**Kick-off memo: tunnel cart transport vehicle**

Hospitals and large offices still push cabinet carts by hand through their service tunnels. We want a low driverless carrier that drives under a wheeled cabinet cart, lifts it, carries it along the tunnel and sets it down. We supply both carrier and cart, as a mid-priced product, at about 40 sets a year.

**Load and travel**
- Payload 500 kg, cart included, of which at least 300 kg is goods.
- At least 0.8 m³ of storage. Goods for four departments stay apart, reachable from the sides and the ends.
- 1.5 m/s in level tunnels that can be closed to people; ramps up to 5%.
- Cart wheels at least 20 mm off the floor along the whole route.
- 24 V, at most 1.4 kW continuous. At least 1.5 hours at that draw between charges.

**Size and mass**
- No longer than 2.2 m, no wider than 1.0 m with the cart, no higher than 1.65 m as carried.
- Carrier and empty cart together under 520 kg, for the older goods lifts.

**Site**
- Floors are often wet. They carry a magnetic guide track and, at the stations, 24 V, 50 A charging contacts.
- Carts stand in rows. The carrier must enter from either end and drive on through the row.
- Staff also push the carts by hand.

**People**
- Walkways and stations are shared with people. The carrier must stop before any hard part of the carrier or its cart presses on anyone. It will be assessed to ISO 3691-4.
- If it fails in a tunnel, two people must be able to lower the cart and move the carrier without power.

**Our shop**
We are a sheet-metal and machine shop. We can't machine a whole welded frame in one set-up, so fits must live with welding scatter. Sheets too large for our tumbler have their edges dressed by hand.

# The design

**Loads to design for**

I size traction for 850 kg laden. The cart should weigh no more than 150 kg, which leaves 350 kg for goods. The hard case is all of the goods in one corner compartment, centred 205 mm sideways and 280 mm lengthwise from the cart's middle.

**1. Getting under a parked cart**

The cart's frame stands 393 mm above the floor. The hood over the controls is fixed at 380 mm, and only the deck behind it lifts, so nothing comes down on the keys. Lowered, the pads pass 43 mm and the centring cones 21 mm under the frame. The hood's washer passes at 10.5 mm, about 3 mm less when laden tyres squash. The carrier is 606 mm wide over its rubber corners, and the cart's legs are 652 mm apart.

Two 45° cones draw in a cart that stands up to 24 mm off. A switch beside each cone proves that the cart has seated before the carrier travels.

**2. Lifting 500 kg in a flat body**

A scissor lift with its arms 10° from flat would need 5.5 kN / tan 10° = 31 kN of push, in the space that the electronics need. Four Tr20 × 4 screws joined by one chain leave the middle free, except for the lift motor, and lock themselves at 33% efficiency.

- **Need:** 500 kg plus about 64 kg of lift frame is 5.5 kN.
- **Motor:** 0.8 Nm × 20 × 0.85 × 19/17 = 15.2 Nm at the screws. Times 2π/0.004 × 0.33, that gives 7.9 kN, which I rate at 7.8 kN, at 9 mm/s.
- **Worst screw:** 3.3 kN with the goods in one corner.
- **Rails:** 50 × 50 × 4 tube. The worst pad puts 2.4 kN on a 385 mm lever. At the lift screws' holes, with the 10 mm pad welded beneath, that is about 100 MPa, against 235 MPa yield.

Four chromed posts take the side loads, each in one self-aligning dry bearing. The guide housings and nut tubes are tightened only once the lift frame is on, so welding scatter doesn't bind them.

**3. Keeping grip on a ramp**

One steered, driven wheel sits at the front and two load wheels at the rear. A sprung drive wheel pressed down with 2.9 kN would lift the empty front, which weighs about 1.6 kN. I use a rocker instead. The drive wheel stands 70 mm behind its pivots and the castors' swivels 192 mm before them. The wheel so bears 192/262 = 73% of the front load, or 69 to 76% as the castors trail either way. Grip grows with the payload, without springs.

- **Torque:** 850 kg on 5% is 417 N, plus about 125 N of rolling drag. On a 100 mm radius that is 54 Nm. The motor gives 2.39 × 28 × 0.9 = 60 Nm.
- **Speed:** 4,000 rpm / 28 on a 200 mm tyre is 1.5 m/s.
- **Wheel bracket:** 20 mm plate. With all of the goods at the front, 3.7 kN on a 50 mm lever gives about 80 MPa through the gearbox screws' counterbores, before side loads.

The castors alone would put the tipping line 144 mm from the middle. A track roller on each cheek, 5 mm above the floor, moves it out to 230 mm. With all the goods on one side it then takes an estimated 0.21 g to tip, which is to be tested. Bends are limited to 0.3 m/s².

**4. Steering beside a 200 mm wheel**

Turning the tyre on the spot, with all of the goods at the front, takes roughly 0.7 × 3.7 kN × 20 mm = 52 Nm. The gearmotor gives 0.32 × 75 × 4 × 0.63 = 60 Nm at 60°/s. A pinion running directly on the 80-tooth gear would put the motor's axis at 100 mm, inside the wheel's 106 mm sweep. An idler moves it out to 170 mm. A crossed-roller ring carries the wheel's bracket.

**5. Stopping within the foam**

Laser scanners would allow more speed among people, but they cost more. I use foam bumpers with a contact strip, and let the place set the speed. A two-channel receiver hears loops that the site must lay in the floor.

The foam is 162 mm deep and should give about 97 mm. Estimated stops on a wet floor, with the goods at the rear:

- **Level walkways, 0.25 m/s, trip at 0.28:** 12 mm to work the strip, 28 mm in 0.1 s, and 0.28² / (2 × 0.87) = 45 mm of braking. Total 85 mm.
- **Ramps, stations, or no signal, 0.15 m/s, trip at 0.17:** 74 mm.
- **Closed tunnels, 1.5 m/s:** 1.7 m, so the gates must keep people out.

**6. A cart that is also pushed by hand**

The base is stainless tube, since floors are wet. The cabinet is 30 mm steel tube with 1.2 mm sheet, to save mass for goods. Crossed partitions make four compartments, each with a side door and an end door. Notches in the doors let a hand grip the corner posts.

**7. Moving a dead carrier**

Each lift screw has a hexagon. With the lift brake's lever held, a spanner through a hatch turns one screw, and the chain turns the others. An M20 screw under the hood pushes the rocker round and lifts the braked wheel off the floor (about 5 kN at 20 Nm). The traction brake has no hand release, so nobody can leave it released.

**Making 40 a year**

- **Frame, rocker, lift frame:** laser-cut S235 plate and sawn tube, welded and powder-coated. Only threads, axle holes and small seats are finished after welding.
- **Skins, end panels, hood, deck:** brushed 304, laser-cut, and folded except for the flat skins. The end panels have 0.4 mm of play on each side for the frame's scatter.
- **Screws, gears, hubs:** turned C45, with the gears hobbed. The encoder's gear is acetal, and the lift nuts are bronze.
- **Bumpers:** foam, the one moulded piece. The strip's groove has 4° of draft.
- **Cabinet:** sawn tube, laser-cut sheet and folded doors, welded and coated red.

**Bought:** motors, gearboxes, bearings, chain, tyres, castors, battery, controllers, safety relay, switches, latches and hinges.

**Cables:** the traction leads cross the steering axis in a free U under the mount plate. Signals run along the left side member, above the tyres' splash.

**Assembly**

1. Weld and coat the frame; fit end panels, bumpers and floor sensors.
2. Fit the load wheels, the four screw jacks, the lift motor and the chain.
3. Build the rocker on the bench, lower it in, shim it and pin it. Bolt the rescue beam over it.
4. Fit electronics, battery and harness.
5. Lower in the lift frame with its guides; tighten the guides, then the nut tubes.
6. Close the skins, hood and deck. Build the cart and set it on the pads.

For service, the hood comes off by one screw, with a cart aboard.

**Check against the brief**

- **Payload 500 kg:** met by calculation for the carrier's lift and drive. Not shown for the cart, whose 40 × 30 × 2 mm lifting rails span 1.2 m between the pads. Evenly loaded and without the cabinet's help, they reach about 190 MPa at their 22 mm nut holes, against 210 MPa yield. Goods in one corner have to be worked out, and the rails deepened if need be, before the cart is tested.
- **Goods 300 kg:** about 350 kg, to be confirmed by weighing.
- **Storage 0.8 m³, four compartments:** met, 0.9 m³ inside the posts.
- **1.5 m/s, 5% ramps:** met by the drive. A wet ramp gives 0.3 × 2.2 kN = 660 N of grip with the goods at the rear, against 542 N needed. The speed also needs the floor loops and locked gates, which the site has yet to agree to. At a sharp crest the floor rises up to 14 mm between the rocker's pivots and the load axle. The belly screws then clear it by 11 mm, but the sprung charging shoes by only 4 mm.
- **Wheels 20 mm up:** to be tested with a full cart. They hang 25 mm up on the level, less what frame, cart and tyres sag. If that is over 5 mm, the travelling height must be raised. On ramps the deck rises until they hang at 47 mm, which leaves at least 33 mm at a crest.
- **24 V, 1.4 kW:** to be tested. Traction and steering draw 54 A, or 1.3 kW, which leaves about 100 W for the brake and the electronics.
- **1.5 hours:** met with a new battery, 2.4 kWh / 1.4 kW = 1.7 h, but **missed** once it has aged to 80%, with 1.4 h. It needs a larger battery, or a change at 88%.
- **Length, width, height:** met at 1.94 m, 0.89 m over the hinges, and 1.47 m fully raised.
- **Mass under 520 kg:** 470 kg estimated; to be weighed.
- **Entry from either end:** met on a level floor for an empty cart. Under a laden one, about 7 mm is left over the hood's washer, less the sag of the cart's frame, which has to be worked out. Staff must park the carts with their castors locked lengthwise, since a loose one can swing into the carrier's path.
- **Guide track and charging contacts:** met, by a magnetic sensor at each end and a sprung 50 A collector.
- **Wet floors:** not shown for the electrics. Covers and bulkheads keep off the tyres' splash, but the drive unit's well is open below. Its motors, brake and switches need a stated sealing class and a splash test.
- **Pushing by hand:** to be tested with a full cart.
- **Stopping before a hard part presses:** met by calculation ahead of the bumper, to be tested. The pendant socket has a sprung, hinged cover, since a loose cap on a cord would hang over the foam nose and touch first. **Missed** beside it: the cart overhangs the 580 mm bumper by 155 mm on each side, and nothing senses a person there, or a foot under a cart wheel as the cart is set down. Before shared walkways and stations are released, the carrier must sense people across the laden cart's full width and at the cart's wheels, and stop for them. It has to be worked out which safety-rated sensors can do that, at what range, and whether they sit on the carrier, which must still pass between the cart's legs, or on the cart.
- **ISO 3691-4:** to be assessed.
- **Moving it without power:** to be tested. On a ramp it must be roped first. A full cart lowered there pulls downhill with 500 × 9.81 × 0.05 = 245 N, which direction locks alone wouldn't hold. Each castor therefore also has a wheel brake, set by foot before the cart is lowered. On a wet floor, at a friction of 0.3, four braked wheels hold up to 0.3 × 500 × 9.81 = 1.5 kN.
- **Cost:** not costed; parts, shop hours and the site's loops must be priced before release.

Other trade-offs: the drive tyre must be changed at 2 mm of wear, or the rollers begin to take its grip. Edges of the large sheets need bench time. The model lacks the sensing of people across the laden cart's width and at its wheels.

design.py (build123d, millimetres) builds the pieces and their assembly, and ends with product, the parts list, where each made piece names the folder of its shop programs. Its other words: bodies: what moves as one, the first standing still; joins: how the copies of a body hold; joints: a tree, each at 0 in the pose drawn; stops: copies that meet at the end of a range; couples: gears, screws, belts and cables; rolls: how it runs on the floor; cables: drawn only; order: each copy with the way it comes from, and how far; show: about six seconds of the product at work; along: threaded on before the wire is fixed; carries: the load of its use; yearly: how many are made in a year; spec: the ratings, loads, sizes and flows of such a product; drives: what moves each axis; tools: tool points with their payload. Part 1 of 5:

FILE: design.py
"""Driverless underride carrier with a lifting deck, and the cabinet cart that it carries.

x runs across the vehicle, y along it with the control panel at -y, z up from the floor.
"""

from functools import cache
from math import acos, atan2, cos, degrees, hypot, pi, radians, sin, tan

from build123d import *


# ---- Body and frame
BODY_W = 580
BODY_L = 1600
CLEARANCE = 30
PANEL_T, SKIN_T, PANEL_TOP, PANEL_RETURN = 2, 1.5, 326, 30
WALL_T, BASE_T, SHELF_T = 5, 6, 10  # frame plates
EDGE_BREAK = 0.3  # on the open cut edges of sheets that are too large to tumble
SEAT_DEPTH, SET_ROOM = 2, 3  # the rail pads are faced after welding; guides and nut tubes are set to the lift frame before they are tightened
PILOT_PLAY = 0.3  # of a turned pilot in a laser-cut hole
PANEL_PLAY = 0.4  # of each return of an end panel over the welded and coated frame
FRAME_TOP, BULKHEAD_TOP, BEAM_TOP, END_BAR_H = 324, 266, 135, 34
FLOOR = CLEARANCE + BASE_T
IN_X = BODY_W / 2 - PANEL_T - WALL_T
IN_Y = BODY_L / 2 - PANEL_T - WALL_T
FACE = -BODY_L / 2
TOP_SCREW_Z = 309
SKIN_SCREWS = [*[(y, TOP_SCREW_Z) for y in range(-725, 726, 290)], (-600, 233), (600, 233), (-240, 58), (240, 58)]
RETURN_SCREW_Y, RETURN_SCREW_Z = BODY_L / 2 - 20, (71, 85, TOP_SCREW_Z)
BELLY_AT, BELLY_SIZE = (-170, 100), (150, 260)  # service plate under the chain
BELLY_SCREWS = [(x, y) for x in (-65, 65) for y in (-120, 120)]
BASE_FRONT, WELL_X, WELL_Y = -600, (-125, 232), (-560, -218)  # the base leaves room for the castors, the drive wheel and its motor
CABLE_WINDOW, LANE_NOTCH, LANE_NOTCH_Z = ((0, 212), (340, 72)), (56, 56), 220  # in the bulkheads, above the tyres' splash
HATCH_Z, HATCH_OPENING, HATCH_SIZE = 150, (500, 110), (600, 136)  # in the left skin, between the cart's wheels and under the lowered deck
HATCH_SCREWS = [(y, z) for y in (-290, 290) for z in (-50, 50)]
SKIN_PLUG_AT, SKIN_PLUG_HOLE, SKIN_PLUG_D = (22, 112), 22, 28  # blanking plug in the right skin

# ---- Bumpers
BUMPER_OUT, BUMPER_W, BUMPER_Z = 172, BODY_W, 34
BUMPER_ROOT, BUMPER_TIP, BUMPER_CORNER, BUMPER_EDGE, BUMPER_DRAFT = 98, 64, 25, 18, 2
BUMPER_L = BUMPER_OUT - SHELF_T
BUMPER_SLOPE = degrees(atan2(BUMPER_ROOT - BUMPER_TIP, BUMPER_L))
BUMPER_SCREWS = [(x, 82) for x in (-240, -70, 70, 240)]
STRIP_D, STRIP_X, STRIP_Y, STRIP_END, STRIP_BEND = 14, 268, -140, -30, 30  # the contact strip runs along the nose and both flanks
GROOVE_W, GROOVE_H, GROOVE_DRAFT, GROOVE_RUN_OUT = 16, 25, 4, 8  # the groove narrows to grip the strip, and runs out through the back
SOLE_T, SOLE_IN = 3, 4  # a foam sole shuts the strip's groove
STRIP_LEAD_AT, STRIP_LEAD_HOLE = (STRIP_X, 52), 8  # the lead leaves at the root, where the foam hardly moves
MONITOR_AT, MONITOR_SIZE, MONITOR_EARS = (105, 103), (36, 30, 32), 21

# ---- Control panel, as (x, z)
DEVICE_HOLE = 22.3  # IEC 60947-5-1 mounting hole
STOPS = [(-254, 170), (254, 170)]
LAMPS = [(-254, 245), (254, 245)]
REAR_LAMPS, ISOLATOR, ISOLATOR_SIZE = [(-180, 170), (180, 170)], (0, 170), (64, 64, 40)  # on the rear panel, clear of the lowered deck
ISOLATOR_STUDS = {"in": -15, "out": 15}
SELECTOR, KEY_SWITCH, START, AERIAL, SOCKET = (-167, 217), (0, 240), (0, 166), (-85, 210), (-168, 165)
SOCKET_CUTOUT, SOCKET_SCREWS = (48, 22), [(SOCKET[0] + x, SOCKET[1]) for x in (-37, 37)]
PLATE_T = 1.5
CONTROL_OUTLINE = [(-220, 142), (220, 142), (220, 262), (59, 262), (59, 190), (-120, 190), (-120, 262), (-220, 262)]
KEY_PLATE_Z, KEY_PLATE_SIZE = 229, (108, 74)
KEY_PLATE_SCREWS = [(KEY_SWITCH[0] + x, 259) for x in (-45, 45)]
LED_AT, LED_PITCH, LENS_D = (137.5, 187.5), 37, 6.2
GREEN_LEDS = [(i * LED_PITCH, j * LED_PITCH) for i, j in ((-1.5, -0.5), (-0.5, -0.5), (-0.5, 0.5), (0.5, -0.5))]
RED_LEDS = [(i * LED_PITCH, j * LED_PITCH) for i, j in ((0.5, 0.5), (1.5, 0.5), (1.5, -0.5))]
BOARD_T, STANDOFF_L = 1.6, 16
LED_BOARD_SIZE, LED_BOARD_HOLES = (150, 76), [(x, y) for x in (-70, 70) for y in (-33, 33)]
LED_BOARD_PLUG = (-52, 20)
JUNCTION_Z, JUNCTION_PORTS, JUNCTION_PITCH, JUNCTION_EARS = 307, 12, 20, 132

# ---- Hood and lift; heights are those of the travelling position
STROKE, LIFT_HIGH = 90, 22
LIFT_LOW = LIFT_HIGH - STROKE  # the cones then pass 21 mm under a standing cart
LIFT_Y = 75  # middle of the cart
HOOD_GAP, HOOD_T, HOOD_TOP, SKIRT = 10, 2, 380, 90  # a standing cart clears the hood by 13 mm and its washer by 10.5, less 3 for its tyres when laden
HOOD_W, HOOD_L, HOOD_BACK = BODY_W + 2 * HOOD_GAP, 222, HOOD_TOP - PANEL_TOP - 2  # the hood over the controls is fixed, and only the deck behind it lifts
HOOD_Y = FACE - HOOD_GAP + HOOD_L / 2
DECK_GAP, DECK_H, DECK_T, DECK_LIP = 4, 24, 3, 50  # the gap to the hood is too narrow for a finger, and the lip keeps it so over the whole stroke
DECK_TOP, DECK_FRONT = HOOD_TOP + DECK_H, HOOD_Y + HOOD_L / 2 + DECK_GAP
DECK_L = BODY_L / 2 + HOOD_GAP - DECK_FRONT
DECK_Y = DECK_FRONT + DECK_L / 2
NOTICE_AT, NOTICE_SIZE, HOOD_SCREW_AT, HOOD_WASHER = (0, -704), (160, 140), (180, -702), (42, 2.5)
CARRIER_T, CARRIER_L, CARRIER_REACH, CARRIER_SCREWS, HOOD_PIN_X, HOOD_PIN = 4, 146, 160, (-55, 55), 240, (6, 12)  # the hood's carriers and pins
HOOD_PIN_DY, HOOD_PIN_HOLE, HOOD_SLOT_L = 15, HOOD_PIN[0] + 0.4, 10  # the right pin stands in a round hole and the left one in a slot
GUARD_LEG, GUARD_T, GUARD_H = 24, 3, 28
PAD_DY, PAD_D, PAD_H = 605, 44, 14
CONE_D, CONE_TIP, CONE_PLAY, CONE_THREAD_L = 60, 18, 2, 20  # two 45 degree cones draw in a cart that stands up to 24 mm off
RAIL_X, RAIL, RAIL_WALL, RAIL_L = 230, 50, 4, 1270  # lift frame
CART_SENSOR_X, CART_SENSOR_L, READER_X, READER_SIZE, READER_STUD = -110, 60, -170, (60, 12), 20  # sensors and tag reader, M18 x 1
SEAT_SWITCH_X, SEAT_SWITCH_L, SEAT_SWITCH_GAP = 60, 70, 4  # M18 x 1, beside each cone: it sees the cart's beam seated, and not 22 mm higher on the cone's tip
RAIL_ACCESS, VENT_D, FLOAT_HOLE = 22, 5, 13
RAIL_Z = DECK_TOP - DECK_T - RAIL
JACK_DY, BULKHEAD_DY, GUIDE_DY = 220, 272, 330  # screws, bulkheads and guides
CARRIAGE_Z, RAIL_PAD_DY = RAIL_Z - SHELF_T, (GUIDE_DY - JACK_DY) / 2
JACKS = [(i * RAIL_X, LIFT_Y + j * JACK_DY) for i, j in ((-1, -1), (-1, 1), (1, 1), (1, -1))]
GUIDES = [(i * RAIL_X, LIFT_Y + j * GUIDE_DY) for i, j in ((-1, -1), (-1, 1), (1, 1), (1, -1))]
PADS = [(i * RAIL_X, LIFT_Y + j * PAD_DY) for i in (-1, 1) for j in (-1, 1)]
CONES = [(0, LIFT_Y + j * JACK_DY) for j in (-1, 1)]
CART_SENSORS, SEAT_SWITCHES = ([(s * x, y) for s, (_, y) in zip((1, -1), CONES)] for x in (CART_SENSOR_X, SEAT_SWITCH_X))
LEAD, SCREW_D, CREST_GAP, JOURNAL_D = 4, 20, 0.25, 15  # Tr20 x 4, ISO 2904
SCREW_Z, JOURNAL_L, RELIEF_L, SCREW_L = FLOOR + 4, 58, 8, 193
COLLAR_D, COLLAR_FLATS, COLLAR_H = 26.5, 24, 6  # a spanner on this hexagon lowers the cart without power
JACK_D, JACK_FLANGE, JACK_PCD, JACK_PILOT, JACK_BORE, THRUST_SEAT = 90, 8, 76, 40, 18, 25
JACK_FLOAT = 0.5  # the screw's end play, by which the 6002 stands off its shoulder
SPROCKET_Z, SPROCKET_H, JACK_TEETH, MOTOR_TEETH = FLOOR + THRUST_SEAT + 9, 28, 19, 17
CHAIN_PITCH, TOOTH_W, LINK_H, LINK_T = 9.525, 5.3, 8.2, 3  # ISO 606, 06B-1; LINK_T is an inner and an outer plate with the pin's end
KEY_W, KEY_L, KEY_Z, KEY_SEAT, KEY_TOP, END_THREAD_L = 5, 18, JOURNAL_L - SPROCKET_H / 2, JOURNAL_D / 2 - 3, JOURNAL_D / 2 + 2.3, 14  # DIN 6885 A
NUT_FLANGE, NUT_L, NUT_BODY_D, NUT_PCD = 12, 34, 30, 40
TUBE_D, TUBE_L, TUBE_BORE, TUBE_END, TUBE_DOWEL = 50, 147, 22, 34, 17
TUBE_THREAD_L, GREASE_Z, GREASE_D = 17, 32 - TUBE_L, 8  # grease nipple M8 x 1 just above the nut
BREATHER_D, BREATHER_Z = 4, -TUBE_END - 3  # lets air and surplus grease out of the top of the nut tube's bore
LIFT_MOTOR_Z, LIFT_MOTOR_L, LIFT_MOTOR_PCD = 104, 220, 65
BRACKET_T, BRACKET_W, BRACKET_LEG, BRACKET_FOOT, TENSION_SLOT = 4, 90, 62, 112, 24
BRACKET_SCREWS = [(x, y) for x in (-28, 28) for y in (-92, 92)]
OVERRUN, SENSE_GAP = 3, 1.2  # from a limit switch to the hard stop, and from its face to its target
LIFT_STOPS = (LIFT_LOW - OVERRUN, LIFT_HIGH + OVERRUN)

# ---- Lift guides
BUSH_BORE, BUSH_D, BUSH_L, BUSH_PRESS, BUSH_SHOULDER = 25, 42, 20, 0.06, 28  # self-aligning dry bearing, shared with the rocker
HOUSING_D, HOUSING_L, FLANGE_D, FLANGE_T = 52, 34, 96, 10
HOUSING_SCREWS = [(x, y) for x in (-36, 36) for y in (-14, 14)]  # beside the lift rail, where a driver reaches them with the rail in place
POST_D, POST_PLAY, POST_L = BUSH_BORE, 0.07, HOUSING_L + STROKE + 2 * OVERRUN
POST_THREAD_D, POST_PITCH, POST_THREAD_L, POST_RELIEF_D, POST_RELIEF_L = 20, 1.5, 28, 17.6, 4
SPIGOT_D, SPIGOT_H, SPIGOT_SEAT, SPIGOT_THREAD_L = 18, 7, 8, 27
STOP_WASHER_D, STOP_BORE, SHELF_HOLE = 58, 20.5, 60  # the stop washers pass through the shelves with the lift frame
GUIDE_Z = CARRIAGE_Z + LIFT_STOPS[0] - FLANGE_T  # top of the guide shelves
LIMIT_X = -RAIL_X
LIMIT_Z = [CARRIAGE_Z - POST_L - BASE_T / 2 + end for end in (LIFT_LOW - 4, LIFT_HIGH + 4)]  # a switch trips when the stop washer covers 5 mm of its face

# ---- Rocker
# The drive wheel stands 70 mm behind its pivots and the castors 192 mm before them, so the drive wheel bears 73% of the front load, laden or not
PIVOT_Y, PIVOT_Z, ROCK = -505, 80, 5
ROCKER_X, ROCKER_T, ROCKER_STOPS = 261, 15, (-90, 140)  # outer face and thickness of the cheeks, whose lower corners meet the base at the ends of the swing
ROCKER_CORNERS = [(PIVOT_Y + y, PIVOT_Z - (PIVOT_Z - FLOOR - abs(y) * sin(radians(ROCK))) / cos(radians(ROCK))) for y in ROCKER_STOPS]
ROCKER_ARM, ROCKER_KNEE, ROCKER_HEEL, ROCKER_WINDOW = (112, 145), -628, 200, ((-470, 175), (150, 70))
ROCKER_SCREWS, ROCKER_DOWELS = (-105, -55, -5, 45), (-80, 20)  # from the steering axis
PIVOT_FLANGE_D, PIVOT_PCD, PIVOT_SPIGOT, PIVOT_PIN_L, PIVOT_THREAD_L, PIVOT_PLAY = 84, 68, 20, 22, 20, 0.1
PIVOT_WASHER = (10.5, 28, 4)  # DIN 6340
SHIM = (25.1, 35, 1)  # DIN 988, picked to the gap that the welded frame leaves
PIVOT_SEAT = ROCKER_X + SHIM[2] + PIVOT_PLAY + BUSH_L - IN_X  # the bearing's shoulder, from the side member's inner face
# The castors alone put the tipping line 144 mm from the middle. A roller on each cheek, in line with the drive wheel, lands at 1.3 degrees of lean and puts it at 230 mm:
# with all the goods on one side it then takes 0.21 g to tip. Being on the drive wheel's line, the rollers stay clear on ramps and sills and take none of its grip;
# the drive tyre is changed when 2 mm of its tread have worn.
ROLLER_D, ROLLER_W, ROLLER_RACE, ROLLER_STUD, ROLLER_STUD_L, ROLLER_THREAD_L = 52, 24, 30, 20, 40.5, 21  # stud track roller KR52
ROLLER_GAP, ROLLER_PLAY, ROLLER_LOBE, ROLLER_NOTCH = 5, 0.8, 40, (156, 70)  # over the floor; beside the tread; the lobe's width; the notch about the base's edge
ROLLER_WASHER = (22, 37, 8)  # DIN 7989
ROLLER_Z = ROLLER_D / 2 + ROLLER_GAP

# ---- Rescue jack, under the hood
# A 30 mm socket runs its screw down onto the left castor shelf (5 kN, 20 Nm laden). The rocker turns and lifts the braked wheel off the floor at any steering angle,
# and the vehicle is pushed away on its castors, or towed by a strap round the beam; on a ramp it is roped first. The stop circuit stays open until the screw is back home against the beam.
RESCUE_AT, RESCUE_Z, RESCUE_W, RESCUE_T, RESCUE_ACCESS = (-205, -678), 260, 60, 20, 44
RESCUE_D, RESCUE_L, RESCUE_NUT_H, RESCUE_GAP, RESCUE_TRAVEL = 20, 180, 10, 20, 34  # at home its tip is clear of the rocker's swing
RESCUE_SWITCH_X, LUG_W, LUG_SCREWS = RESCUE_AT[0] + 27, 20, (-17, 17)
LUG_X = IN_X - LUG_W / 2

# ---- Steered drive unit, about the steering axis
STEER_Y, STEER_RANGE = -435, 90
TYRE_D, TYRE_W, RIM_D, RIM_WEB = 200, 70, 160, 12
BAND_T, BAND_PRESS, BEARING_PRESS = 4, 0.18, 0.012  # the tyres' steel bands; interference on the diameter
AXLE_Z = TYRE_D / 2
WHEEL_PCD, WHEEL_PILOT = 63, 40
TRACTION_RATIO, GEARBOX_PCD, MOTOR_PILOT, MOTOR_HOLES, MOTOR_SHAFT = 28, 96, 80, 46, 19
CHEEK_X, CHEEK_T, CHEEK_W, CHEEK_BELOW = 40, 20, 136, 58
CHEEK_SCREWS, CHEEK_THREAD_L, CHEEK_DOWELS = (-56, -40, 40, 56), 17, (-15, 15)
DISC_Z, DISC_D, DISC_T, RING_HUB_D, STEER_BORE = 208, 170, 14, 112, 50
RING_Z, RING_BORE, RING_D, RING_H, RING_PCD_IN, RING_PCD_OUT = 226, 80, 165, 22, 97, 148  # crossed-roller ring RU124
RING_SINK_D, RING_SINK_H, GEAR_SINK_D, GEAR_SINK_H = 9.5, 5.4, 10, 18
MOUNT_T, MOUNT_HALF, MOUNT_BORE, RING_RECESS, RING_SEAT_D = 15, 125, 128, 3, RING_D + 0.04
MOUNT_NOTCH = (150, 90)  # its rear corners are cut back from the lift guides
ENCODER_HOLE = 12.5
MOUNT_Z = RING_Z + RING_H - RING_RECESS
MOUNT_TOP = MOUNT_Z + MOUNT_T
MODULE, BACKLASH, GEAR_Z, GEAR_H = 2, 0.12, 266, 20
GEAR_TEETH, IDLER_TEETH, PINION_TEETH, ENCODER_TEETH = 80, 35, 20, 44
IDLER_AT = (-MODULE * (GEAR_TEETH + IDLER_TEETH) / 2, 0)
PINION_AT = (IDLER_AT[0] - MODULE * (IDLER_TEETH + PINION_TEETH) / 2, 0)
ENCODER_SHAFT, ENCODER_ANGLE, ENCODER_REACH = 6, 115, MODULE * (IDLER_TEETH + ENCODER_TEETH) / 2
ENCODER_AT = (IDLER_AT[0] + ENCODER_REACH * cos(radians(ENCODER_ANGLE)), ENCODER_REACH * sin(radians(ENCODER_ANGLE)))
STEER_MOTOR_PCD, STEER_MOTOR_PILOT, STEER_MOTOR_L = 52, 40, 180
IDLER_PIN_D, IDLER_PIN_BORE, IDLER_BORE, IDLER_SPIGOT, IDLER_SEAT = 20, 8.5, 26, 16, 6
ARM_SCREWS, ARM_THREAD_L = [(68, -10), (68, 10)], 10
ARM_X, ARM_W = (56, 122), 44
STEER_LIMITS, STEER_STOPS = [(-25, -90), (-25, 90)], [(-42, -107), (-42, 107)]  # the arm trips a switch at 92 degrees and meets a stop at 95
STOP_POST_D, STOP_POST_L, STOP_POST_BORE = 16, 34, 8.5
COVER_SPACERS, COVER_H, COVER_X, COVER_Y = [(-183, -45), (-100, -60), (-85, 70)], 40, (-200, -62), (-75, 122)
COVER_Z = MOUNT_TOP + COVER_H
LOOP_Z, LOOP_X = 215, {"motor": (126, 228), "feedback": (148, 196)}  # the traction leads' loop under the mount plate: at the terminal box and at the gland
GLAND_Y, GLAND_T, GLAND_X, GLAND_FOOT, GLAND_LEG, GLAND_SCREWS = 10, 3, (178, 244), 34, 48, [(190, 34), (232, 34)]

# ---- Load wheels and support castors
LOAD_Y, TRACK, LOAD_D, LOAD_W, LOAD_HUB_D, AXLE_D = 600, 486, 150, 50, 120, 25
FORK_X, FORK_TOP, KEEPER_Z, KEEPER_SCREWS, AXLE_SLOT = (IN_X - 80, IN_X - SHELF_T), 115, 97, (-20, 20), 4
AXLE_L, AXLE_PLAY, SPACER_D = IN_X - FORK_X[0] + 13, 0.02, 32
AXLE_ACCESS = 32  # in the side members, for the reamer and a drift
WHEEL_COVER_X, WHEEL_COVER_HALF, WHEEL_COVER_FOOT, WHEEL_COVER_H, WHEEL_COVER_SCREWS = (205, 281), 84, 106, 124, (-97, 97)
CASTOR_X, CASTOR_Y, CASTOR_D, CASTOR_W, CASTOR_H, CASTOR_TRAIL = 190, -697, 100, 40, 128, 33
CASTOR_PLATE, CASTOR_HOLES = (85, 100), [(x, y) for x in (-30, 30) for y in (-40, 40)]  # castor plate, M8 on 80 x 60

# ---- Battery and electrics
BATTERY_Y, BATTERY_SIZE, TRAY_T, STRAP_DY, STRAP_SCREW_X = 585, (340, 260, 228), 2, 70, 187
BATTERY_POLES = {"plus": (-96, -105), "minus": (15, 35)}
FLOOR_SENSOR_Y, FLOOR_SENSOR_EARS, SENSOR_NOTCH = 748, 85, (130, 700)  # the guidance sensors stand on austenitic brackets, 30 mm or more from the frame's steel
SENSOR_BRACKET_T, SENSOR_BRACKET_W, SENSOR_BRACKET_TOP, SENSOR_BRACKET_SCREWS = 4, 190, 68, [(-60, 56), (60, 56)]
COLLECTOR_AT, COLLECTOR_SHOES, SHOE_H = (100, 405), [(-25, 0), (25, 0)], 17  # between the tracks of the wheels
RECEIVER_AT = (-70, 405)  # over one leg of the zone loops, which lie 70 mm to either side of the track
FLOOR_UNIT_WINDOW, FLOOR_UNIT_SCREWS = (104, 44), [(-65, 0), (65, 0)]
MOUNTS, MOUNT_H = [(-68, -170), (68, -170), (-170, 235), (170, 235)], 50
PLATE_Z = FLOOR + MOUNT_H
PLATE_TOP = PLATE_Z + BASE_T
IO_AT, IO_SIZE, IO_SPACER = (-135, 50), (110, 130), 10
IO_HOLES = [(s * x, y) for s in (-1, 1) for x, y in ((50, -60), (32, -5), (50, 60))]
IO_PLUGS = {name: (-44, 47 - 15 * k) for k, name in enumerate(("rear", "sounder", "cart 1", "cart 2", "lift low", "lift high", "front"))}
IO_PLUGS |= {name: (44, 47 - 15 * k) for k, name in enumerate(("supply", "lift brake", "bus", "steer left", "steer right"))}
DIN_AT, DIN_L, DIN_SCREWS = (-170, 175), 180, (-78, 78)  # top-hat rail 35 x 7.5, EN 60715
SOCKET_H = 10
# Cased units: size, sockets as (x, y, diameter), and the place of each copy
UNITS = {
    "Traction controller": ((120, 140, 55), {"plus": (42, 50, 18), "minus": (14, 50, 18), "branch": (-14, 50, 12), "motor": (-10, -50, 18), "feedback": (-36, -50, 12), "bus in": (-46, 0, 10), "bus out": (-46, 26, 10), "torque off": (-18, 0, 10)}, [(138, -105)]),
    "Axis controller": ((110, 76, 35), {"supply": (38, 22, 12), "branch": (38, -22, 12), "motor": (-38, -22, 12), "bus in": (-38, 22, 10), "bus out": (0, 22, 10), "encoder": (0, -22, 10)}, [(0, -135), (135, 45)]),
    "Contactor": ((56, 60, 75), {"in": (-14, 16, 18), "out": (14, -16, 18), "coil and mirror contact": (-16, -18, 10)}, [(110, 165), (215, 165)]),
    "Fuse block": ((56, 84, 35), {"in": (14, 28, 18), "out": (14, -28, 18), "charge": (-16, 28, 14), "logic": (-16, -28, 10)}, [(-110, 287)]),
    "Branch fuse": ((40, 50, 30), {"in": (0, -14, 12), "out": (0, 14, 12)}, [(235, 20)]),
    "Precharge resistor": ((50, 50, 20), {"in": (-12, 0, 8), "out": (12, 0, 8)}, [(110, 280)]),
    "Return bar": ((100, 40, 25), {"battery": (35, 0, 18), "drives": (8, 0, 18), "charge": (-16, 0, 14), "logic": (-38, 0, 10)}, [(0, 300)]),
    "Computer": ((110, 140, 50), {"supply": (40, 52, 10), "board": (16, 52, 10), "bus": (40, 10, 10), "aerial": (-40, 0, 8), "front sensor": (-40, 26, 10), "rear sensor": (-40, 52, 10),
                                  "pendant": (-14, 14, 10), "safety": (-10, 58, 10), "reader": (12, 28, 10), "seat 1": (14, 2, 10), "seat 2": (40, 31, 10)}, [(-138, -105)]),
    "Sounder": ((50, 50, 35), {"lead": (0, 0, 10)}, [(-235, 40)]),
}
RAIL_UNITS = {
    "Safety relay": ((90, 99, 100), {"front": (-32, -39, 10), "reset": (-32, -13, 10), "rear": (-32, 39, 10), "supply": (32, 39, 10), "status": (0, -13, 10),
                                     "contactor 1": (0, 13, 10), "contactor 2": (0, 39, 10), "torque off": (32, -13, 10), "traction brake and speed in": (0, -39, 12),
                                     "traction brake and speed out": (32, -39, 12), "lift brake in": (-32, 13, 10), "lift brake out": (32, 13, 10), "zone": (16, 26, 10)}, [(-212, DIN_AT[1])]),
    "Converter": ((50, 90, 90), {"plus": (14, 34, 10), "minus": (-14, 34, 10), "relay": (-14, 10, 10), "enable": (14, 10, 10), "board": (14, -34, 10), "computer": (-14, -34, 10)}, [(-135, DIN_AT[1])]),
}

# ---- Cart, about its own middle
RIM_W, RIM_L, RIM_CUT, RIM_MITRE, CART_TUBE = 886, 1250, 40, 22.5, (40, 30, 2)
RIM_Z = DECK_TOP + PAD_H
CAB_Z = RIM_Z + CART_TUBE[1]
CAB_W, CAB_L, CAB_H, CAB_T = 880, 1180, 1000, 1.2
BAR, BAR_WALL, HEAD_WALL, SILL_H = 30, 1.5, 2, 70
POST_Z, POST_H = CAB_Z + CAB_T, CAB_H - 2 * CAB_T
DOOR_GAP, DOOR_DEPTH, NOTCH = 3, 14, (45, 187)
DOOR_Z, DOOR_H = POST_Z + SILL_H + DOOR_GAP, POST_H - BAR - SILL_H - 2 * DOOR_GAP
END_DOOR_W, SIDE_DOOR_W = (size / 2 - 1.5 * BAR - 2 * DOOR_GAP for size in (CAB_W, CAB_L))
LATCH_Z, LATCH_IN, LATCH_HOLE, LATCH_BOLT_DEPTH, LATCH_KEEP, LATCH_BITE, LATCH_THROW = CAB_Z + 650, 46, (56, 40), 21, 10, 7, 10
DOOR_STOP_SIZE, DOOR_STOP_T, DOOR_STOP_Z = (12, 40), 3, LATCH_Z - 60
KNUCKLE_D, HINGE_L, KNUCKLES = 5, 880, 11
HANDLE_X, HANDLE_SPAN, HANDLE_D, HANDLE_OUT, HANDLE_THREAD_L, ROD_BEND = 291, 140, 12, 36, 12, 15
HANDLE_SCREWS = [s * HANDLE_X + k * HANDLE_SPAN / 2 for s in (-1, 1) for k in (-1, 1)]
LEG_X, LEG_Y, LEG_SIZE, LEG_WALL, LEG_Z, OUTRIGGER_DY = 381, 425, (110, 160), 4, 256, 62
OUTRIGGER_X = (RAIL_X + CART_TUBE[0] / 2, RIM_W / 2 - CART_TUBE[0])
LEG_VENT, LEG_VENT_D = (30, 368), 6
FENDER_X, FENDER_Z, FENDER_SPAN, FENDER_D, FENDER_OUT = 338, 312, 84, 10, 35
CART_WHEEL_D, CART_WHEEL_W, CART_CASTOR_H, CART_TRAIL, CART_FORK_FLARE = 180, 42, 231, 30, 15
CART_CASTOR_HOLES = [(x, y) for x in (-40, 40) for y in (-52.5, 52.5)]  # castor plate, M10 on 105 x 80
CART_CASTOR_PLATE, CART_CASTOR_HEAD = (106, 135), 88
LOCK_D, LOCK_Z, LOCK_LUG, LOCK_BITE, LOCK_PULL, LOCK_KNOB = 8, -10.5, (52, 67.5), 6, 8, (20, 12)  # direction lock: a sprung plunger in the swivel head
CART_BRAKE, CART_BRAKE_W = [(20, -21), (38, -21), (38, -44), (108, -58), (108, -64), (46, -52), (36, -72), (20, -60)], 30  # wheel brake as (y, z): its shoe stands 5 mm off the tyre, and its pedal is below the lock's knob
SOCKET_BEAM, SOCKET_T, SOCKET_LEAD = (120, 30), 4, 3  # channels with a countersunk hole for each cone
SILL_PLUG = (-515, 485)  # over the vent hole of each side sill
PICK_UP = CART_CASTOR_H - LEG_Z  # the lift's height at which the cart's wheels meet the floor
TAG_Y, TAG_H = 115, 22
CAB_BOLTS = [(x, y) for x in (-RAIL_X, RAIL_X) for y in (-300, 300)]
NUT_ACCESS, SCREW_ACCESS, TAG_PILOT = 22, 11, 3.4  # holes in the tubes

PITCH = {3: 0.5, 4: 0.7, 5: 0.8, 6: 1, 8: 1.25, 10: 1.5, 12: 1.75, 20: 2.5}
PASS = {3: 3.4, 4: 4.5, 5: 5.5, 6: 6.6, 8: 9, 10: 11}
COARSE = {6: 7, 8: 10}  # ISO 273, for pieces that are set
WASHERS = {6: (6.4, 12, 1.6), 10: (10.5, 20, 2)}  # ISO 7089
FLAT_HEAD = {6: 13.6}  # countersink for ISO 10642
SINK_D, SINK_H = {6: 11, 8: 14}, {6: 7, 8: 8}  # counterbores
DOWEL_D, DOWEL_DEPTH = 6, 12
DOWEL_SLOT_L, DOWEL_SLOT_W = 8, DOWEL_D + 0.03  # the second dowel of a pair stands in a slot that points at the first
LOW = (Align.CENTER, Align.CENTER, Align.MIN)
HIGH = (Align.CENTER, Align.CENTER, Align.MAX)
UP, DOWN, FORE, AFT, RIGHT, LEFT = (0, 0, 1), (0, 0, -1), (0, -1, 0), (0, 1, 0), (1, 0, 0), (-1, 0, 0)
CUT = Mode.SUBTRACT


# ================================================================ Sketching aids

def circle_of(pcd, count, start=0):
    return [(pcd / 2 * cos(radians(start + 360 * k / count)), pcd / 2 * sin(radians(start + 360 * k / count))) for k in range(count)]


def about(centre, points):
    return [(centre[0] + x, centre[1] + y) for x, y in points]


def facing(point, direction):
    """A place whose z axis points that way."""
    return Location(Plane(point, z_dir=direction, x_dir=AFT if direction[0] else RIGHT))


def holes(d, points):
    with Locations(*points):
        Circle(d / 2, mode=CUT)


def window(at, size, corner=3):
    with Locations(at):
        RectangleRounded(*size, corner, mode=CUT)


def block(x, y, z, mode=Mode.ADD):
    """A box between two values on each axis."""
    with Locations((sum(x) / 2, sum(y) / 2, sum(z) / 2)):
        Box(abs(x[1] - x[0]), abs(y[1] - y[0]), abs(z[1] - z[0]), mode=mode)


def boss(d, z0, z1, at=((0, 0),), mode=Mode.ADD):
    with Locations(*[(x, y, z0) for x, y in at]):
        Cylinder(d / 2, z1 - z0, align=LOW, mode=mode)


def break_edges(part, t, size, relief=0):
    """Chamfers both sides of the cuts through a sheet t thick, but not the corner reliefs, up to `relief` long. Size 0 leaves them square, as the laser cuts them."""
    if size:
        cuts = [face for face in part.faces() if 2 * face.area < t * sum(edge.length for edge in face.edges()) + 1e-6]
        on_cuts = {edge for face in cuts for edge in face.edges() if edge.length > relief}
        chamfer([edge for face in part.faces() if face not in cuts for edge in face.edges() if edge in on_cuts], size)


def half_section(*corners):
    """The section of a turned piece from (diameter, z) corners; a third number chamfers the corner."""
    plain = [Vector(c[0] / 2, c[1]) for c in corners]
    points = []
    for k, corner in enumerate(corners):
        if len(corner) == 2:
            points.append(plain[k])
        else:
            points += [plain[k] + (other - plain[k]).normalized() * corner[2] for other in (plain[k - 1], plain[(k + 1) % len(plain)])]
    with BuildSketch(Plane.XZ) as section:
        Polygon(*[(p.X, p.Y) for p in points], align=None)
    return section.sketch


def folded(plane, points, t):
    """The section of a sheet with square bends of inside radius t, from the corners of its middle line."""
    path = [Vector(*p) for p in points]
    normals = [(b - a).normalized().rotate(Axis.Z, 90) for a, b in zip(path, path[1:])]
    shifts = [normals[0], *[a + b for a, b in zip(normals, normals[1:])], normals[-1]]
    left, right = ([p + shift * (s * t / 2) for p, shift in zip(path, shifts)] for s in (1, -1))
    with BuildSketch(plane) as section:
        Polygon(*[(p.X, p.Y) for p in left + right[::-1]], align=None)
        for k in range(1, len(path) - 1):
            turns_left = normals[k - 1].cross(normals[k]).Z > 0
            for corner, inside in ((left[k], turns_left), (right[k], not turns_left)):
                fillet(min(section.vertices(), key=lambda v: (Vector(v) - corner).length), t if inside else 2 * t)
    return section.sketch


@cache
def blind_thread(d, depth):
    """What a blind tapped hole takes away below z = 0: the thread, three more pitches of core hole, and the drill's point."""
    core, floor = round(d - PITCH[d], 1), depth + 3 * PITCH[d]
    with BuildPart() as hole:
        revolve(half_section((0, 0), (d, 0), (d, -depth), (core, -depth), (core, -floor), (0, -floor - 0.3 * core)), Axis.Z)
    return hole.part


def tap(d, depth, points, z, down=True):
    with Locations(*[facing((x, y, z), UP if down else DOWN) for x, y in points]):
        add(blind_thread(d, depth), mode=CUT)


def box_section(w, h, wall, plane=Plane.XY):
    with BuildSketch(plane) as section:
        RectangleRounded(w, h, 1.5 * wall)
        RectangleRounded(w - 2 * wall, h - 2 * wall, 0.5 * wall, mode=CUT)
    return section.sketch


def teeth(count, z):
    """An involute spur gear's outline at 20 degrees, with a tooth on +x."""
    pitch = MODULE * count / 2
    base, tip, root = pitch * cos(radians(20)), pitch + MODULE, pitch - 1.25 * MODULE
    involute = lambda r: tan(acos(base / r)) - acos(base / r)
    half = lambda r: (pi * MODULE / 2 - BACKLASH) / (2 * pitch) + involute(pitch) - involute(max(r, base))
    spot = lambda r, a: (r * cos(a), r * sin(a), z)
    start, edges = max(root, base), []
    for k in range(count):
        a, step = 2 * pi * k / count, 2 * pi / count
        for s in (-1, 1):
            edges.append(Edge.make_three_point_arc(*[spot(r, a + s * half(r)) for r in (start, (start + tip) / 2, tip)]))
            if root < base:
                edges.append(Edge.make_line(spot(root, a + s * half(root)), spot(base, a + s * half(base))))
        edges.append(Edge.make_three_point_arc(*[spot(tip, a + s * half(tip)) for s in (-1, 0, 1)]))
        edges.append(Edge.make_three_point_arc(spot(root, a + half(root)), spot(root, a + step / 2), spot(root, a + step - half(root))))
    return Face(Wire(edges))


def meshed(phase, count, direction, other):
    """The turn of a gear of `other` teeth that lies in that direction from one of `count` teeth turned by `phase`."""
    return (direction + 180 - (180 - (direction - phase) * count) / other) % (360 / other)


def key_slot(width, length, x, z):
    """A DIN 6885 A key's outline, lying along z, on the plane at x."""
    with BuildSketch(Plane.YZ.offset(x)) as slot:
        with Locations((0, z)):
            SlotOverall(length, width, rotation=90)
    return slot.sketch


# ================================================================ Frame

def make_base_plate(edge=EDGE_BREAK):
    half, front = SENSOR_NOTCH
    with BuildPart() as part:
        with BuildSketch():
            Polygon((-IN_X, BASE_FRONT), (IN_X, BASE_FRONT), (IN_X, IN_Y), (half, IN_Y), (half, front), (-half, front), (-half, IN_Y), (-IN_X, IN_Y), align=None)
            window((sum(WELL_X) / 2, sum(WELL_Y) / 2), (WELL_X[1] - WELL_X[0], WELL_Y[1] - WELL_Y[0]), 30)
            for s in (-1, 1):
                window((s * TRACK / 2, LOAD_Y), (LOAD_W + 6, 144), 6)
                holes(5, [(s * TRACK / 2, LOAD_Y + y) for y in WHEEL_COVER_SCREWS])
                holes(6, [(s * STRAP_SCREW_X, BATTERY_Y + y) for y in (-STRAP_DY, STRAP_DY)])
                window((s * IN_X, STEER_Y), ROLLER_NOTCH, 6)
            for at in (COLLECTOR_AT, RECEIVER_AT):
                window(at, FLOOR_UNIT_WINDOW, 4)
                holes(5, about(at, FLOOR_UNIT_SCREWS))
            window(BELLY_AT, (BELLY_SIZE[0] - 44, BELLY_SIZE[1] - 44), 20)
            holes(5, about(BELLY_AT, BELLY_SCREWS))
            for at in JACKS:
                holes(JACK_PILOT + PILOT_PLAY, [at])
                holes(6, about(at, circle_of(JACK_PCD, 4, 45)))
            holes(6, about((0, LIFT_Y), BRACKET_SCREWS) + MOUNTS)
        extrude(amount=BASE_T)
        break_edges(part, BASE_T, edge)
    return part.part


def lip_notch():
    """Where the deck's front lip comes down through a side member or a skin."""
    depth = PANEL_TOP - (DECK_TOP - DECK_LIP + LIFT_STOPS[0]) + 3
    window((DECK_FRONT + DECK_T / 2, PANEL_TOP), (DECK_T + 2 * DECK_GAP, 2 * depth))


def make_side_member(edge=EDGE_BREAK):
    """Drawn as (y, z)."""
    with BuildPart() as part:
        with BuildSketch():
            with Locations((0, (CLEARANCE + FRAME_TOP) / 2)):
                Rectangle(2 * IN_Y + 4, FRAME_TOP - CLEARANCE)
            window((LIFT_Y, HATCH_Z + 30), (HATCH_OPENING[0], HATCH_OPENING[1] + 60), 20)
            lip_notch()
            holes(HOUSING_D + PILOT_PLAY, [(PIVOT_Y, PIVOT_Z)])
            holes(6, about((PIVOT_Y, PIVOT_Z), circle_of(PIVOT_PCD, 4, 45)))
            holes(AXLE_ACCESS, [(LOAD_Y, LOAD_D / 2)])
            holes(5, SKIN_SCREWS + [(s * RETURN_SCREW_Y, z) for s in (-1, 1) for z in RETURN_SCREW_Z])
            holes(5, about((LIFT_Y, HATCH_Z), HATCH_SCREWS) + [(HOOD_SCREW_AT[1] + y, TOP_SCREW_Z) for y in CARRIER_SCREWS])
        extrude(amount=WALL_T)
        break_edges(part, WALL_T, edge)
    return part.part


def make_bumper_beam(edge=EDGE_BREAK):
    with BuildPart() as part:
        with BuildSketch():
            with Locations((0, (CLEARANCE + BEAM_TOP) / 2)):
                Rectangle(2 * IN_X, BEAM_TOP - CLEARANCE)
            holes(PASS[8], BUMPER_SCREWS)
            holes(STRIP_LEAD_HOLE + 1, [STRIP_LEAD_AT])
            holes(5, SENSOR_BRACKET_SCREWS)
            holes(4, about(MONITOR_AT, [(0, -MONITOR_EARS), (0, MONITOR_EARS)]))
        extrude(amount=WALL_T)
        break_edges(part, WALL_T, edge)
    return part.part


def make_end_bar():
    with BuildPart() as part:
        with BuildSketch():
            with Locations((0, FRAME_TOP - END_BAR_H / 2)):
                Rectangle(2 * IN_X, END_BAR_H)
            holes(4, [(-JUNCTION_EARS, JUNCTION_Z), (JUNCTION_EARS, JUNCTION_Z)])
        extrude(amount=WALL_T)
    return part.part


def make_bulkhead():
    with BuildPart() as part:
        with BuildSketch():
            with Locations((0, (FLOOR + BULKHEAD_TOP) / 2)):
                Rectangle(2 * IN_X, BULKHEAD_TOP - FLOOR)
            window(*CABLE_WINDOW, 20)
            for s in (-1, 1):
                window((s * IN_X, LANE_NOTCH_Z), LANE_NOTCH, 6)  # cable lanes along the side members
            holes(12, [(LIMIT_X, z) for z in LIMIT_Z])
        extrude(amount=WALL_T)
    return part.part


def make_guide_shelf():
    """About its guide; it lies in the corner of a side member and a bulkhead, toward +x and +y."""
    reach = IN_X - RAIL_X
    with BuildPart() as part:
        with BuildSketch():
            Polygon((reach, reach), (-50, reach), (-50, -24), (-24, -50), (reach, -50), align=None)
            holes(SHELF_HOLE, [(0, 0)])
            holes(8, HOUSING_SCREWS)
        extrude(amount=SHELF_T / 2, both=True)
    return part.part


def make_fork_plate():
    with BuildPart() as part:
        with BuildSketch():
            Polygon((-55, FLOOR), (55, FLOOR), (36, FORK_TOP), (-36, FORK_TOP), align=None)
            holes(AXLE_D, [(0, LOAD_D / 2)])
            holes(6, [(y, KEEPER_Z) for y in KEEPER_SCREWS])
        extrude(amount=SHELF_T)
    return part.part


def make_rescue_lug():
    with BuildPart() as part:
        with BuildSketch():
            Rectangle(LUG_W, RESCUE_W)
            holes(8, [(0, y) for y in LUG_SCREWS])
        extrude(amount=SHELF_T)
    return part.part


def make_rescue_beam():
    with BuildPart() as part:
        with BuildSketch():
            Rectangle(2 * IN_X - 2, RESCUE_W)
            holes(PASS[8], [(s * LUG_X, y) for s in (-1, 1) for y in LUG_SCREWS])
            holes(RESCUE_D, [(RESCUE_AT[0], 0)])
            holes(12, [(RESCUE_SWITCH_X, 0)])
        extrude(amount=RESCUE_T / 2, both=True)
    return part.part


# ================================================================ Skins, panel and bumpers

def end_panel(edge, devices, openings=None):
    """Drawn as (x, z) with its face on z = 0 and its returns behind."""
    half = (BODY_W - PANEL_T) / 2 + PANEL_PLAY
    with BuildPart() as part:
        path = [(-half, -PANEL_RETURN), (-half, -PANEL_T / 2), (half, -PANEL_T / 2), (half, -PANEL_RETURN)]
        extrude(folded(Plane.XZ.offset(-CLEARANCE), path, PANEL_T), PANEL_TOP - CLEARANCE, dir=AFT)
        break_edges(part, PANEL_T, edge)
        boss(DEVICE_HOLE, -PANEL_T, 0, STOPS + devices, CUT)
        boss(PASS[8], -PANEL_T, 0, BUMPER_SCREWS, CUT)
        boss(STRIP_LEAD_HOLE, -PANEL_T, 0, [STRIP_LEAD_AT], CUT)
        with Locations(*[facing((0, z, RETURN_SCREW_Y - BODY_L / 2), RIGHT) for z in RETURN_SCREW_Z]):
            Cylinder(PASS[5] / 2, BODY_W + 2, mode=CUT)
        if openings:
            extrude(openings, PANEL_T, dir=DOWN, mode=CUT)
    return part.part


def control_openings(lens_hole):
    with BuildSketch() as openings:
        for d, points in ((DEVICE_HOLE, [SELECTOR, START]), (PASS[4], SOCKET_SCREWS), (lens_hole, about(LED_AT, GREEN_LEDS + RED_LEDS))):
            with Locations(*points):
                Circle(d / 2)
        with Locations(SOCKET):
            RectangleRounded(*SOCKET_CUTOUT, 2)
    return openings.sketch


def make_front_panel(edge=EDGE_BREAK):
    with BuildSketch() as openings:
        add(control_openings(LENS_D))
        for d, points in ((DEVICE_HOLE, [KEY_SWITCH]), (PASS[4], KEY_PLATE_SCREWS), (12.3, [AERIAL]), (4.2, about(LED_AT, LED_BOARD_HOLES))):
            with Locations(*points):
                Circle(d / 2)
    return end_panel(edge, LAMPS, openings.sketch)


def make_rear_panel(edge=EDGE_BREAK):
    return end_panel(edge, [*REAR_LAMPS, ISOLATOR])


def skin_outline():
    with BuildSketch() as outline:
        with Locations((0, (CLEARANCE + PANEL_TOP) / 2)):
            Rectangle(BODY_L - 2 * PANEL_RETURN - 1, PANEL_TOP - CLEARANCE)
        lip_notch()
        holes(PASS[5], SKIN_SCREWS)
    return outline.sketch


def make_side_skin(edge=EDGE_BREAK):
    with BuildPart() as part:
        extrude(skin_outline(), SKIN_T)
        break_edges(part, SKIN_T, edge)
        boss(SKIN_PLUG_HOLE, 0, SKIN_T, [SKIN_PLUG_AT], CUT)
    return part.part


def make_hatch_skin(edge=EDGE_BREAK):  # the left side
    with BuildPart() as part:
        with BuildSketch():
            add(skin_outline())
            window((LIFT_Y, HATCH_Z), HATCH_OPENING, 20)
            holes(PASS[5], about((LIFT_Y, HATCH_Z), HATCH_SCREWS))
        extrude(amount=SKIN_T)
        break_edges(part, SKIN_T, edge)
    return part.part


def make_service_hatch(edge=EDGE_BREAK):  # to the fuses, the lift brake's lever and the hexagons of the lift screws
    with BuildPart() as part:
        with BuildSketch():
            RectangleRounded(*HATCH_SIZE, 8)
            holes(PASS[5], HATCH_SCREWS)
        extrude(amount=SKIN_T)
        break_edges(part, SKIN_T, edge)
    return part.part


def make_belly_plate():
    with BuildPart() as part:
        with BuildSketch():
            RectangleRounded(*BELLY_SIZE, 8)
            holes(PASS[5], BELLY_SCREWS)
        extrude(amount=PANEL_T)
    return part.part

def make_control_plate(edge=EDGE_BREAK):
    with BuildPart() as part:
        with BuildSketch() as outline:
            Polygon(*CONTROL_OUTLINE, align=None)
            fillet(outline.vertices(), 2)
            add(control_openings(LENS_D + 1), mode=CUT)
        extrude(amount=PLATE_T)
        break_edges(part, PLATE_T, edge)
    return part.part


def make_key_plate():
    with BuildPart() as part:
        with BuildSketch():
            with Locations((KEY_SWITCH[0], KEY_PLATE_Z)):
                RectangleRounded(*KEY_PLATE_SIZE, 3)
            holes(DEVICE_HOLE, [KEY_SWITCH])
            holes(PASS[4], KEY_PLATE_SCREWS)
        extrude(amount=PLATE_T)
    return part.part


def make_bumper_plate():
    with BuildPart() as part:
        with BuildSketch():
            with Locations((0, BUMPER_Z + BUMPER_ROOT / 2 - 1)):
                RectangleRounded(BUMPER_W - 6, BUMPER_ROOT - 4, 8)
            holes(8, BUMPER_SCREWS)
            holes(STRIP_LEAD_HOLE + 2, [STRIP_LEAD_AT])
        extrude(amount=SHELF_T)
    return part.part


def bumper_groove():  # in the underside, for the contact strip and its lead
    with BuildPart() as groove:
        with BuildSketch():
            for out, mode in ((GROOVE_W / 2, Mode.ADD), (-GROOVE_W / 2, CUT)):
                RectangleRounded(2 * (STRIP_X + out), 2 * (out - STRIP_Y), STRIP_BEND + out, mode=mode)
            with Locations((0, GROOVE_RUN_OUT)):
                Rectangle(BUMPER_W, 2 * BUMPER_L, align=(Align.CENTER, Align.MIN), mode=CUT)
        extrude(amount=GROOVE_H, taper=GROOVE_DRAFT)
    return groove.part


def bumper_plan(inset=0):
    with BuildSketch() as plan:
        Rectangle(BUMPER_W - 2 * inset, BUMPER_L - inset, align=(Align.CENTER, Align.MAX))
        fillet(plan.vertices().group_by(Axis.Y)[0], BUMPER_CORNER - inset)
    return plan.sketch


def bumper_body():
    """Skinned polyurethane foam. Its origin is the middle of its lower back edge."""
    with BuildPart() as part:
        extrude(bumper_plan(), BUMPER_ROOT + 10, taper=BUMPER_DRAFT)
        split(bisect_by=Plane(Pos(0, 0, BUMPER_ROOT) * Rot(BUMPER_SLOPE, 0, 0)), keep=Keep.BOTTOM)
        top = max(part.faces(), key=lambda f: f.normal_at().Z)
        fillet(top.edges().sort_by(Axis.Y)[:-1], BUMPER_EDGE)
    return part.part


def make_bumper():
    with BuildPart() as part:
        add(bumper_body())
        add(bumper_groove(), mode=CUT)
    return part.part


def make_bumper_sole():
    with BuildPart() as part:
        extrude(bumper_plan(SOLE_IN), SOLE_T)
    return part.part


def strip_run(d, short):
    """Along the strip's middle line, and `short` of its ends."""
    end = STRIP_END - STRIP_Y - short
    with BuildPart() as run:
        with BuildLine():
            FilletPolyline((-STRIP_X, end), (-STRIP_X, 0), (STRIP_X, 0), (STRIP_X, end), radius=STRIP_BEND)
        with BuildSketch(Plane((-STRIP_X, end, 0), z_dir=FORE)):
            Circle(d / 2)
        sweep()
    return run.part


def make_contact_strip():  # a sealed tube whose two conductive halves meet when it is pressed; the lead leaves at +x, and the resistor is in the other plug
    with BuildPart() as part:
        add(strip_run(STRIP_D, 0))
        add(strip_run(STRIP_D - 4, 12), mode=CUT)
    return part.part


# Panel devices stand on the face at z = 0, with an M22 x 1.5 barrel behind it.

def panel_device(*head):
    with BuildPart() as part:
        revolve(half_section((0, -24), (22, -24, 0.8), (22, 0), *head), Axis.Z)
    return part.part


def make_stop_collar():
    return panel_device((60, 0), (60, 3, 1), (40, 3), (36, 16, 1.5), (16, 16), (16, 4), (0, 4))


def make_stop_button():
    with BuildPart() as part:
        revolve(half_section((0, 9), (15.9, 9), (15.9, 22), (40, 24), (40, 34, 3), (20, 37), (0, 37.5)), Axis.Z)
    return part.part


def make_contact_block():
    with BuildPart() as part:
        block((-15, 15), (-20, 20), (-44, 0))
        fillet(part.edges().filter_by(Axis.Z), 3)
        boss(22, -26, 0, mode=CUT)
    return part.part


def make_lamp_bezel():
    return panel_device((44, 0), (44, 2, 0.8), (17, 2), (17, -1), (19, -1), (19, -3), (0, -3))


def make_lamp_lens():
    with BuildPart() as part:
        revolve(half_section((0, -3), (19, -3), (19, -1), (17, -1), (17, 2), (20, 2), (20, 4, 1), (12, 4), (12, 6.5, 2), (0, 6.5)), Axis.Z)
    return part.part


def make_selector():
    return panel_device((42, 0), (42, 3), (36, 12, 1.5), (18, 12), (18, 4), (0, 4))


def make_selector_key():
    with BuildPart() as part:
        boss(18, 4, 16)
        with BuildSketch(Plane.YZ):
            with Locations((0, 24)):
                RectangleRounded(20, 20, 6)
        extrude(amount=1.2, both=True)
    return part.part


def make_key_switch():
    with BuildPart() as part:
        add(panel_device((29, 0), (29, 3.5, 1.5), (17, 3.5), (17, 5, 0.5), (0, 5)))
        block((-1, 1), (-5, 5), (0, 5), CUT)
    return part.part


def make_start_switch():
    with BuildPart() as part:
        add(panel_device((34, 0), (34, 4), (30, 10, 1.5), (0, 10)))
        with BuildSketch(Plane.XY.offset(10)):
            SlotOverall(27, 8, rotation=45)
        extrude(amount=10)
    return part.part


def make_isolator_knob():
    with BuildPart() as part:
        add(panel_device((48, 0), (48, 3, 1), (34, 3), (34, 14, 1.5), (0, 14)))
        with BuildSketch(Plane.XY.offset(14)):
            SlotOverall(34, 10)
        extrude(amount=16)
        with Locations(facing((8, 0, 23), AFT)):
            Cylinder(3.5, 12, mode=CUT)  # for a padlock
    return part.part


def make_isolator():
    w, h, depth = ISOLATOR_SIZE
    with BuildPart() as part:
        Box(w, h, depth, align=HIGH)
        fillet(part.edges().filter_by(Axis.Z), 4)
        boss(22, -26, 0, mode=CUT)
        with Locations(*[facing((x, h / 2, -depth / 2), AFT) for x in ISOLATOR_STUDS.values()]):
            Cylinder(9, SOCKET_H, align=LOW)
    return part.part


def make_ring_nut():
    with BuildPart() as part:
        with BuildSketch():
            RegularPolygon(15, 8)
            holes(22, [(0, 0)])
        extrude(amount=-7)
    return part.part


def make_aerial():
    with BuildPart() as part:
        revolve(half_section((0, -16), (12, -16, 0.6), (12, 0), (30, 0), (30, 5, 1), (20, 9), (18, 34, 3), (0, 34)), Axis.Z)
        with BuildLine() as whip:
            Spline((0, 0, 26), (-9, 55, 32), (-22, 98, 44), tangents=((-0.1, 1, 0.05), (-0.5, 1, 0.45)))
        with BuildSketch(Plane(whip.line @ 0, z_dir=whip.line % 0)):
            Circle(3)
        sweep()
    return part.part


def make_pendant_socket():
    with BuildPart() as part:
        with BuildSketch():
            RectangleRounded(86, 32, 5)
            holes(PASS[4], [(x - SOCKET[0], 0) for x, _ in SOCKET_SCREWS])
        extrude(amount=3)
        with BuildSketch(Plane.XY.offset(3)):
            RectangleRounded(58, 30, 5)
        extrude(amount=22)
        chamfer(part.edges().group_by(Axis.Z)[-1], 3)
        block((-14, 14), (-20, -14), (8, 29))  # the cover's catch
        with BuildSketch():
            RectangleRounded(SOCKET_CUTOUT[0] - 1, SOCKET_CUTOUT[1] - 1, 2)
        extrude(amount=-20)
    return part.part


def snap_in(hole, grip, head, height, open_head=False):
    """A hollow plastic fitting whose head lies on z = 0 and whose barb catches behind a wall `grip` thick."""
    shank, end, bore = hole - 0.2, -grip - 2.5, hole - 2
    with BuildPart() as part:
        revolve(half_section((bore, end), (shank - 0.4, end), (hole + 0.7, -grip), (shank, -grip), (shank, 0), (head, 0), (head, height, 0.55 * height), (0, height), (0, 0), (bore, 0)), Axis.Z)
        if open_head:
            boss(bore, 0, height, mode=CUT)
    return part.part


def make_lens():
    return snap_in(LENS_D, PLATE_T + PANEL_T, 9, 2.5)


def make_lead_bush():
    return snap_in(STRIP_LEAD_HOLE, PANEL_T + WALL_T, 12, 1.5, open_head=True)


def make_skin_plug():
    return snap_in(SKIN_PLUG_HOLE, SKIN_T, SKIN_PLUG_D, 1.5)


def bare_board(size, screws):
    with BuildPart() as part:
        with BuildSketch():
            Rectangle(*size)
            holes(3.2, screws)
        extrude(amount=BOARD_T)
    return part.part


def make_indicator_board():
    return bare_board(LED_BOARD_SIZE, LED_BOARD_HOLES)


def make_io_board():
    return bare_board(IO_SIZE, IO_HOLES)


def junction_port(k):
    return (k - (JUNCTION_PORTS - 1) / 2) * JUNCTION_PITCH


def make_junction_box():
    with BuildPart() as part:
        with BuildSketch():
            RectangleRounded(2 * JUNCTION_EARS + 14, 28, 4)
            holes(PASS[4], [(-JUNCTION_EARS, 0), (JUNCTION_EARS, 0)])
        extrude(amount=4)
        block((-124, 124), (-14, 14), (4, 20))
        boss(12, 20, 20 + SOCKET_H, [(junction_port(k), 0) for k in range(JUNCTION_PORTS)])
    return part.part


def make_strip_monitor():
    with BuildPart() as part:
        with BuildSketch():
            RectangleRounded(20, 2 * MONITOR_EARS + 12, 4)
            holes(PASS[4], [(0, -MONITOR_EARS), (0, MONITOR_EARS)])
        extrude(amount=4)
        Box(*MONITOR_SIZE, align=LOW)
    return part.part


# ================================================================ Hood, deck and lift frame

def pan(w, l, h, t, ends=None):
    """A sheet with its face on z = 0 and all four edges folded down; `ends`: the depths at -y and +y, if they aren't h."""
    with BuildPart() as part:
        for plane, span, run, (near, far) in ((Plane.XZ, w, l, (h, h)), (Plane.YZ, l, w, ends or (h, h))):
            half = (span - t) / 2
            extrude(folded(plane, [(-half, -near), (-half, -t / 2), (half, -t / 2), (half, -far)], t), run / 2 - 2 * t, both=True)
    return part.part


def closed_pan(w, l, h, t, ends):  # its four corner seams are TIG welded shut and brushed, and are drawn open
    with BuildPart() as part:
        add(pan(w, l, h, t, ends))
        for s, depth in zip((-1, 1), ends):  # the skirts close the corners to a seam
            block((s * w / 2, s * (w / 2 - t)), (t + 0.3 - l / 2, l / 2 - t - 0.3), (-h, -3 * t))
            block((t + 0.3 - w / 2, w / 2 - t - 0.3), (s * l / 2, s * (l / 2 - t)), (-depth, -3 * t))
    return part.part


def make_hood(edge=EDGE_BREAK):
    with BuildPart() as part:
        add(closed_pan(HOOD_W, HOOD_L, SKIRT, HOOD_T, (SKIRT, HOOD_BACK)))
        boss(PASS[8], -HOOD_T, 0, about((0, -HOOD_Y), [HOOD_SCREW_AT]), CUT)  # the screw's head reaches through the thin washer
        break_edges(part, HOOD_T, edge, relief=4 * HOOD_T)
    return part.part


def make_hood_pin():  # stud-welded at z = 0, with a lead-in at its tip
    d, length = HOOD_PIN
    with BuildPart() as part:
        revolve(half_section((0, 0), (d, 0), (d, length, 1), (0, length)), Axis.Z)
    return part.part


def make_hood_carrier():
    top, wall, reach = HOOD_TOP - HOOD_T, IN_X - CARRIER_T / 2, SKIN_SCREWS[0][0] - HOOD_SCREW_AT[1]
    with BuildPart() as part:
        extrude(folded(Plane.XZ, [(CARRIER_REACH, top - CARRIER_T / 2), (wall, top - CARRIER_T / 2), (wall, TOP_SCREW_Z - 12)], CARRIER_T), CARRIER_L / 2, both=True)
        boss(6, top - CARRIER_T, top, [(HOOD_SCREW_AT[0], 0)], CUT)
        boss(HOOD_PIN_HOLE, top - CARRIER_T, top, [(HOOD_PIN_X, -HOOD_PIN_DY)], CUT)
        with BuildSketch(Plane.XY.offset(top)):
            with Locations((HOOD_PIN_X, HOOD_PIN_DY)):
                SlotOverall(HOOD_SLOT_L, HOOD_PIN_HOLE)
        extrude(amount=-CARRIER_T, mode=CUT)
        boss(RESCUE_ACCESS, top - CARRIER_T, top, [(-RESCUE_AT[0], HOOD_SCREW_AT[1] - RESCUE_AT[1])], CUT)  # the left one lies over the rescue screw
        for d, places in ((PASS[5], CARRIER_SCREWS), (PASS[8], (-reach, reach))):  # its own screws, and room for the tip of a skin screw
            with Locations(*[facing((wall, y, TOP_SCREW_Z), RIGHT) for y in places]):
                Cylinder(d / 2, 2 * CARRIER_T, mode=CUT)
    return part.part


def countersunk_disc(d, height, edge, bore):
    sink = (FLAT_HEAD[6] - bore) / 2
    with BuildPart() as part:
        revolve(half_section((bore, 0), (d, 0, 0.5), (d, height, edge), (FLAT_HEAD[6], height), (bore, height - sink)), Axis.Z)
    return part.part
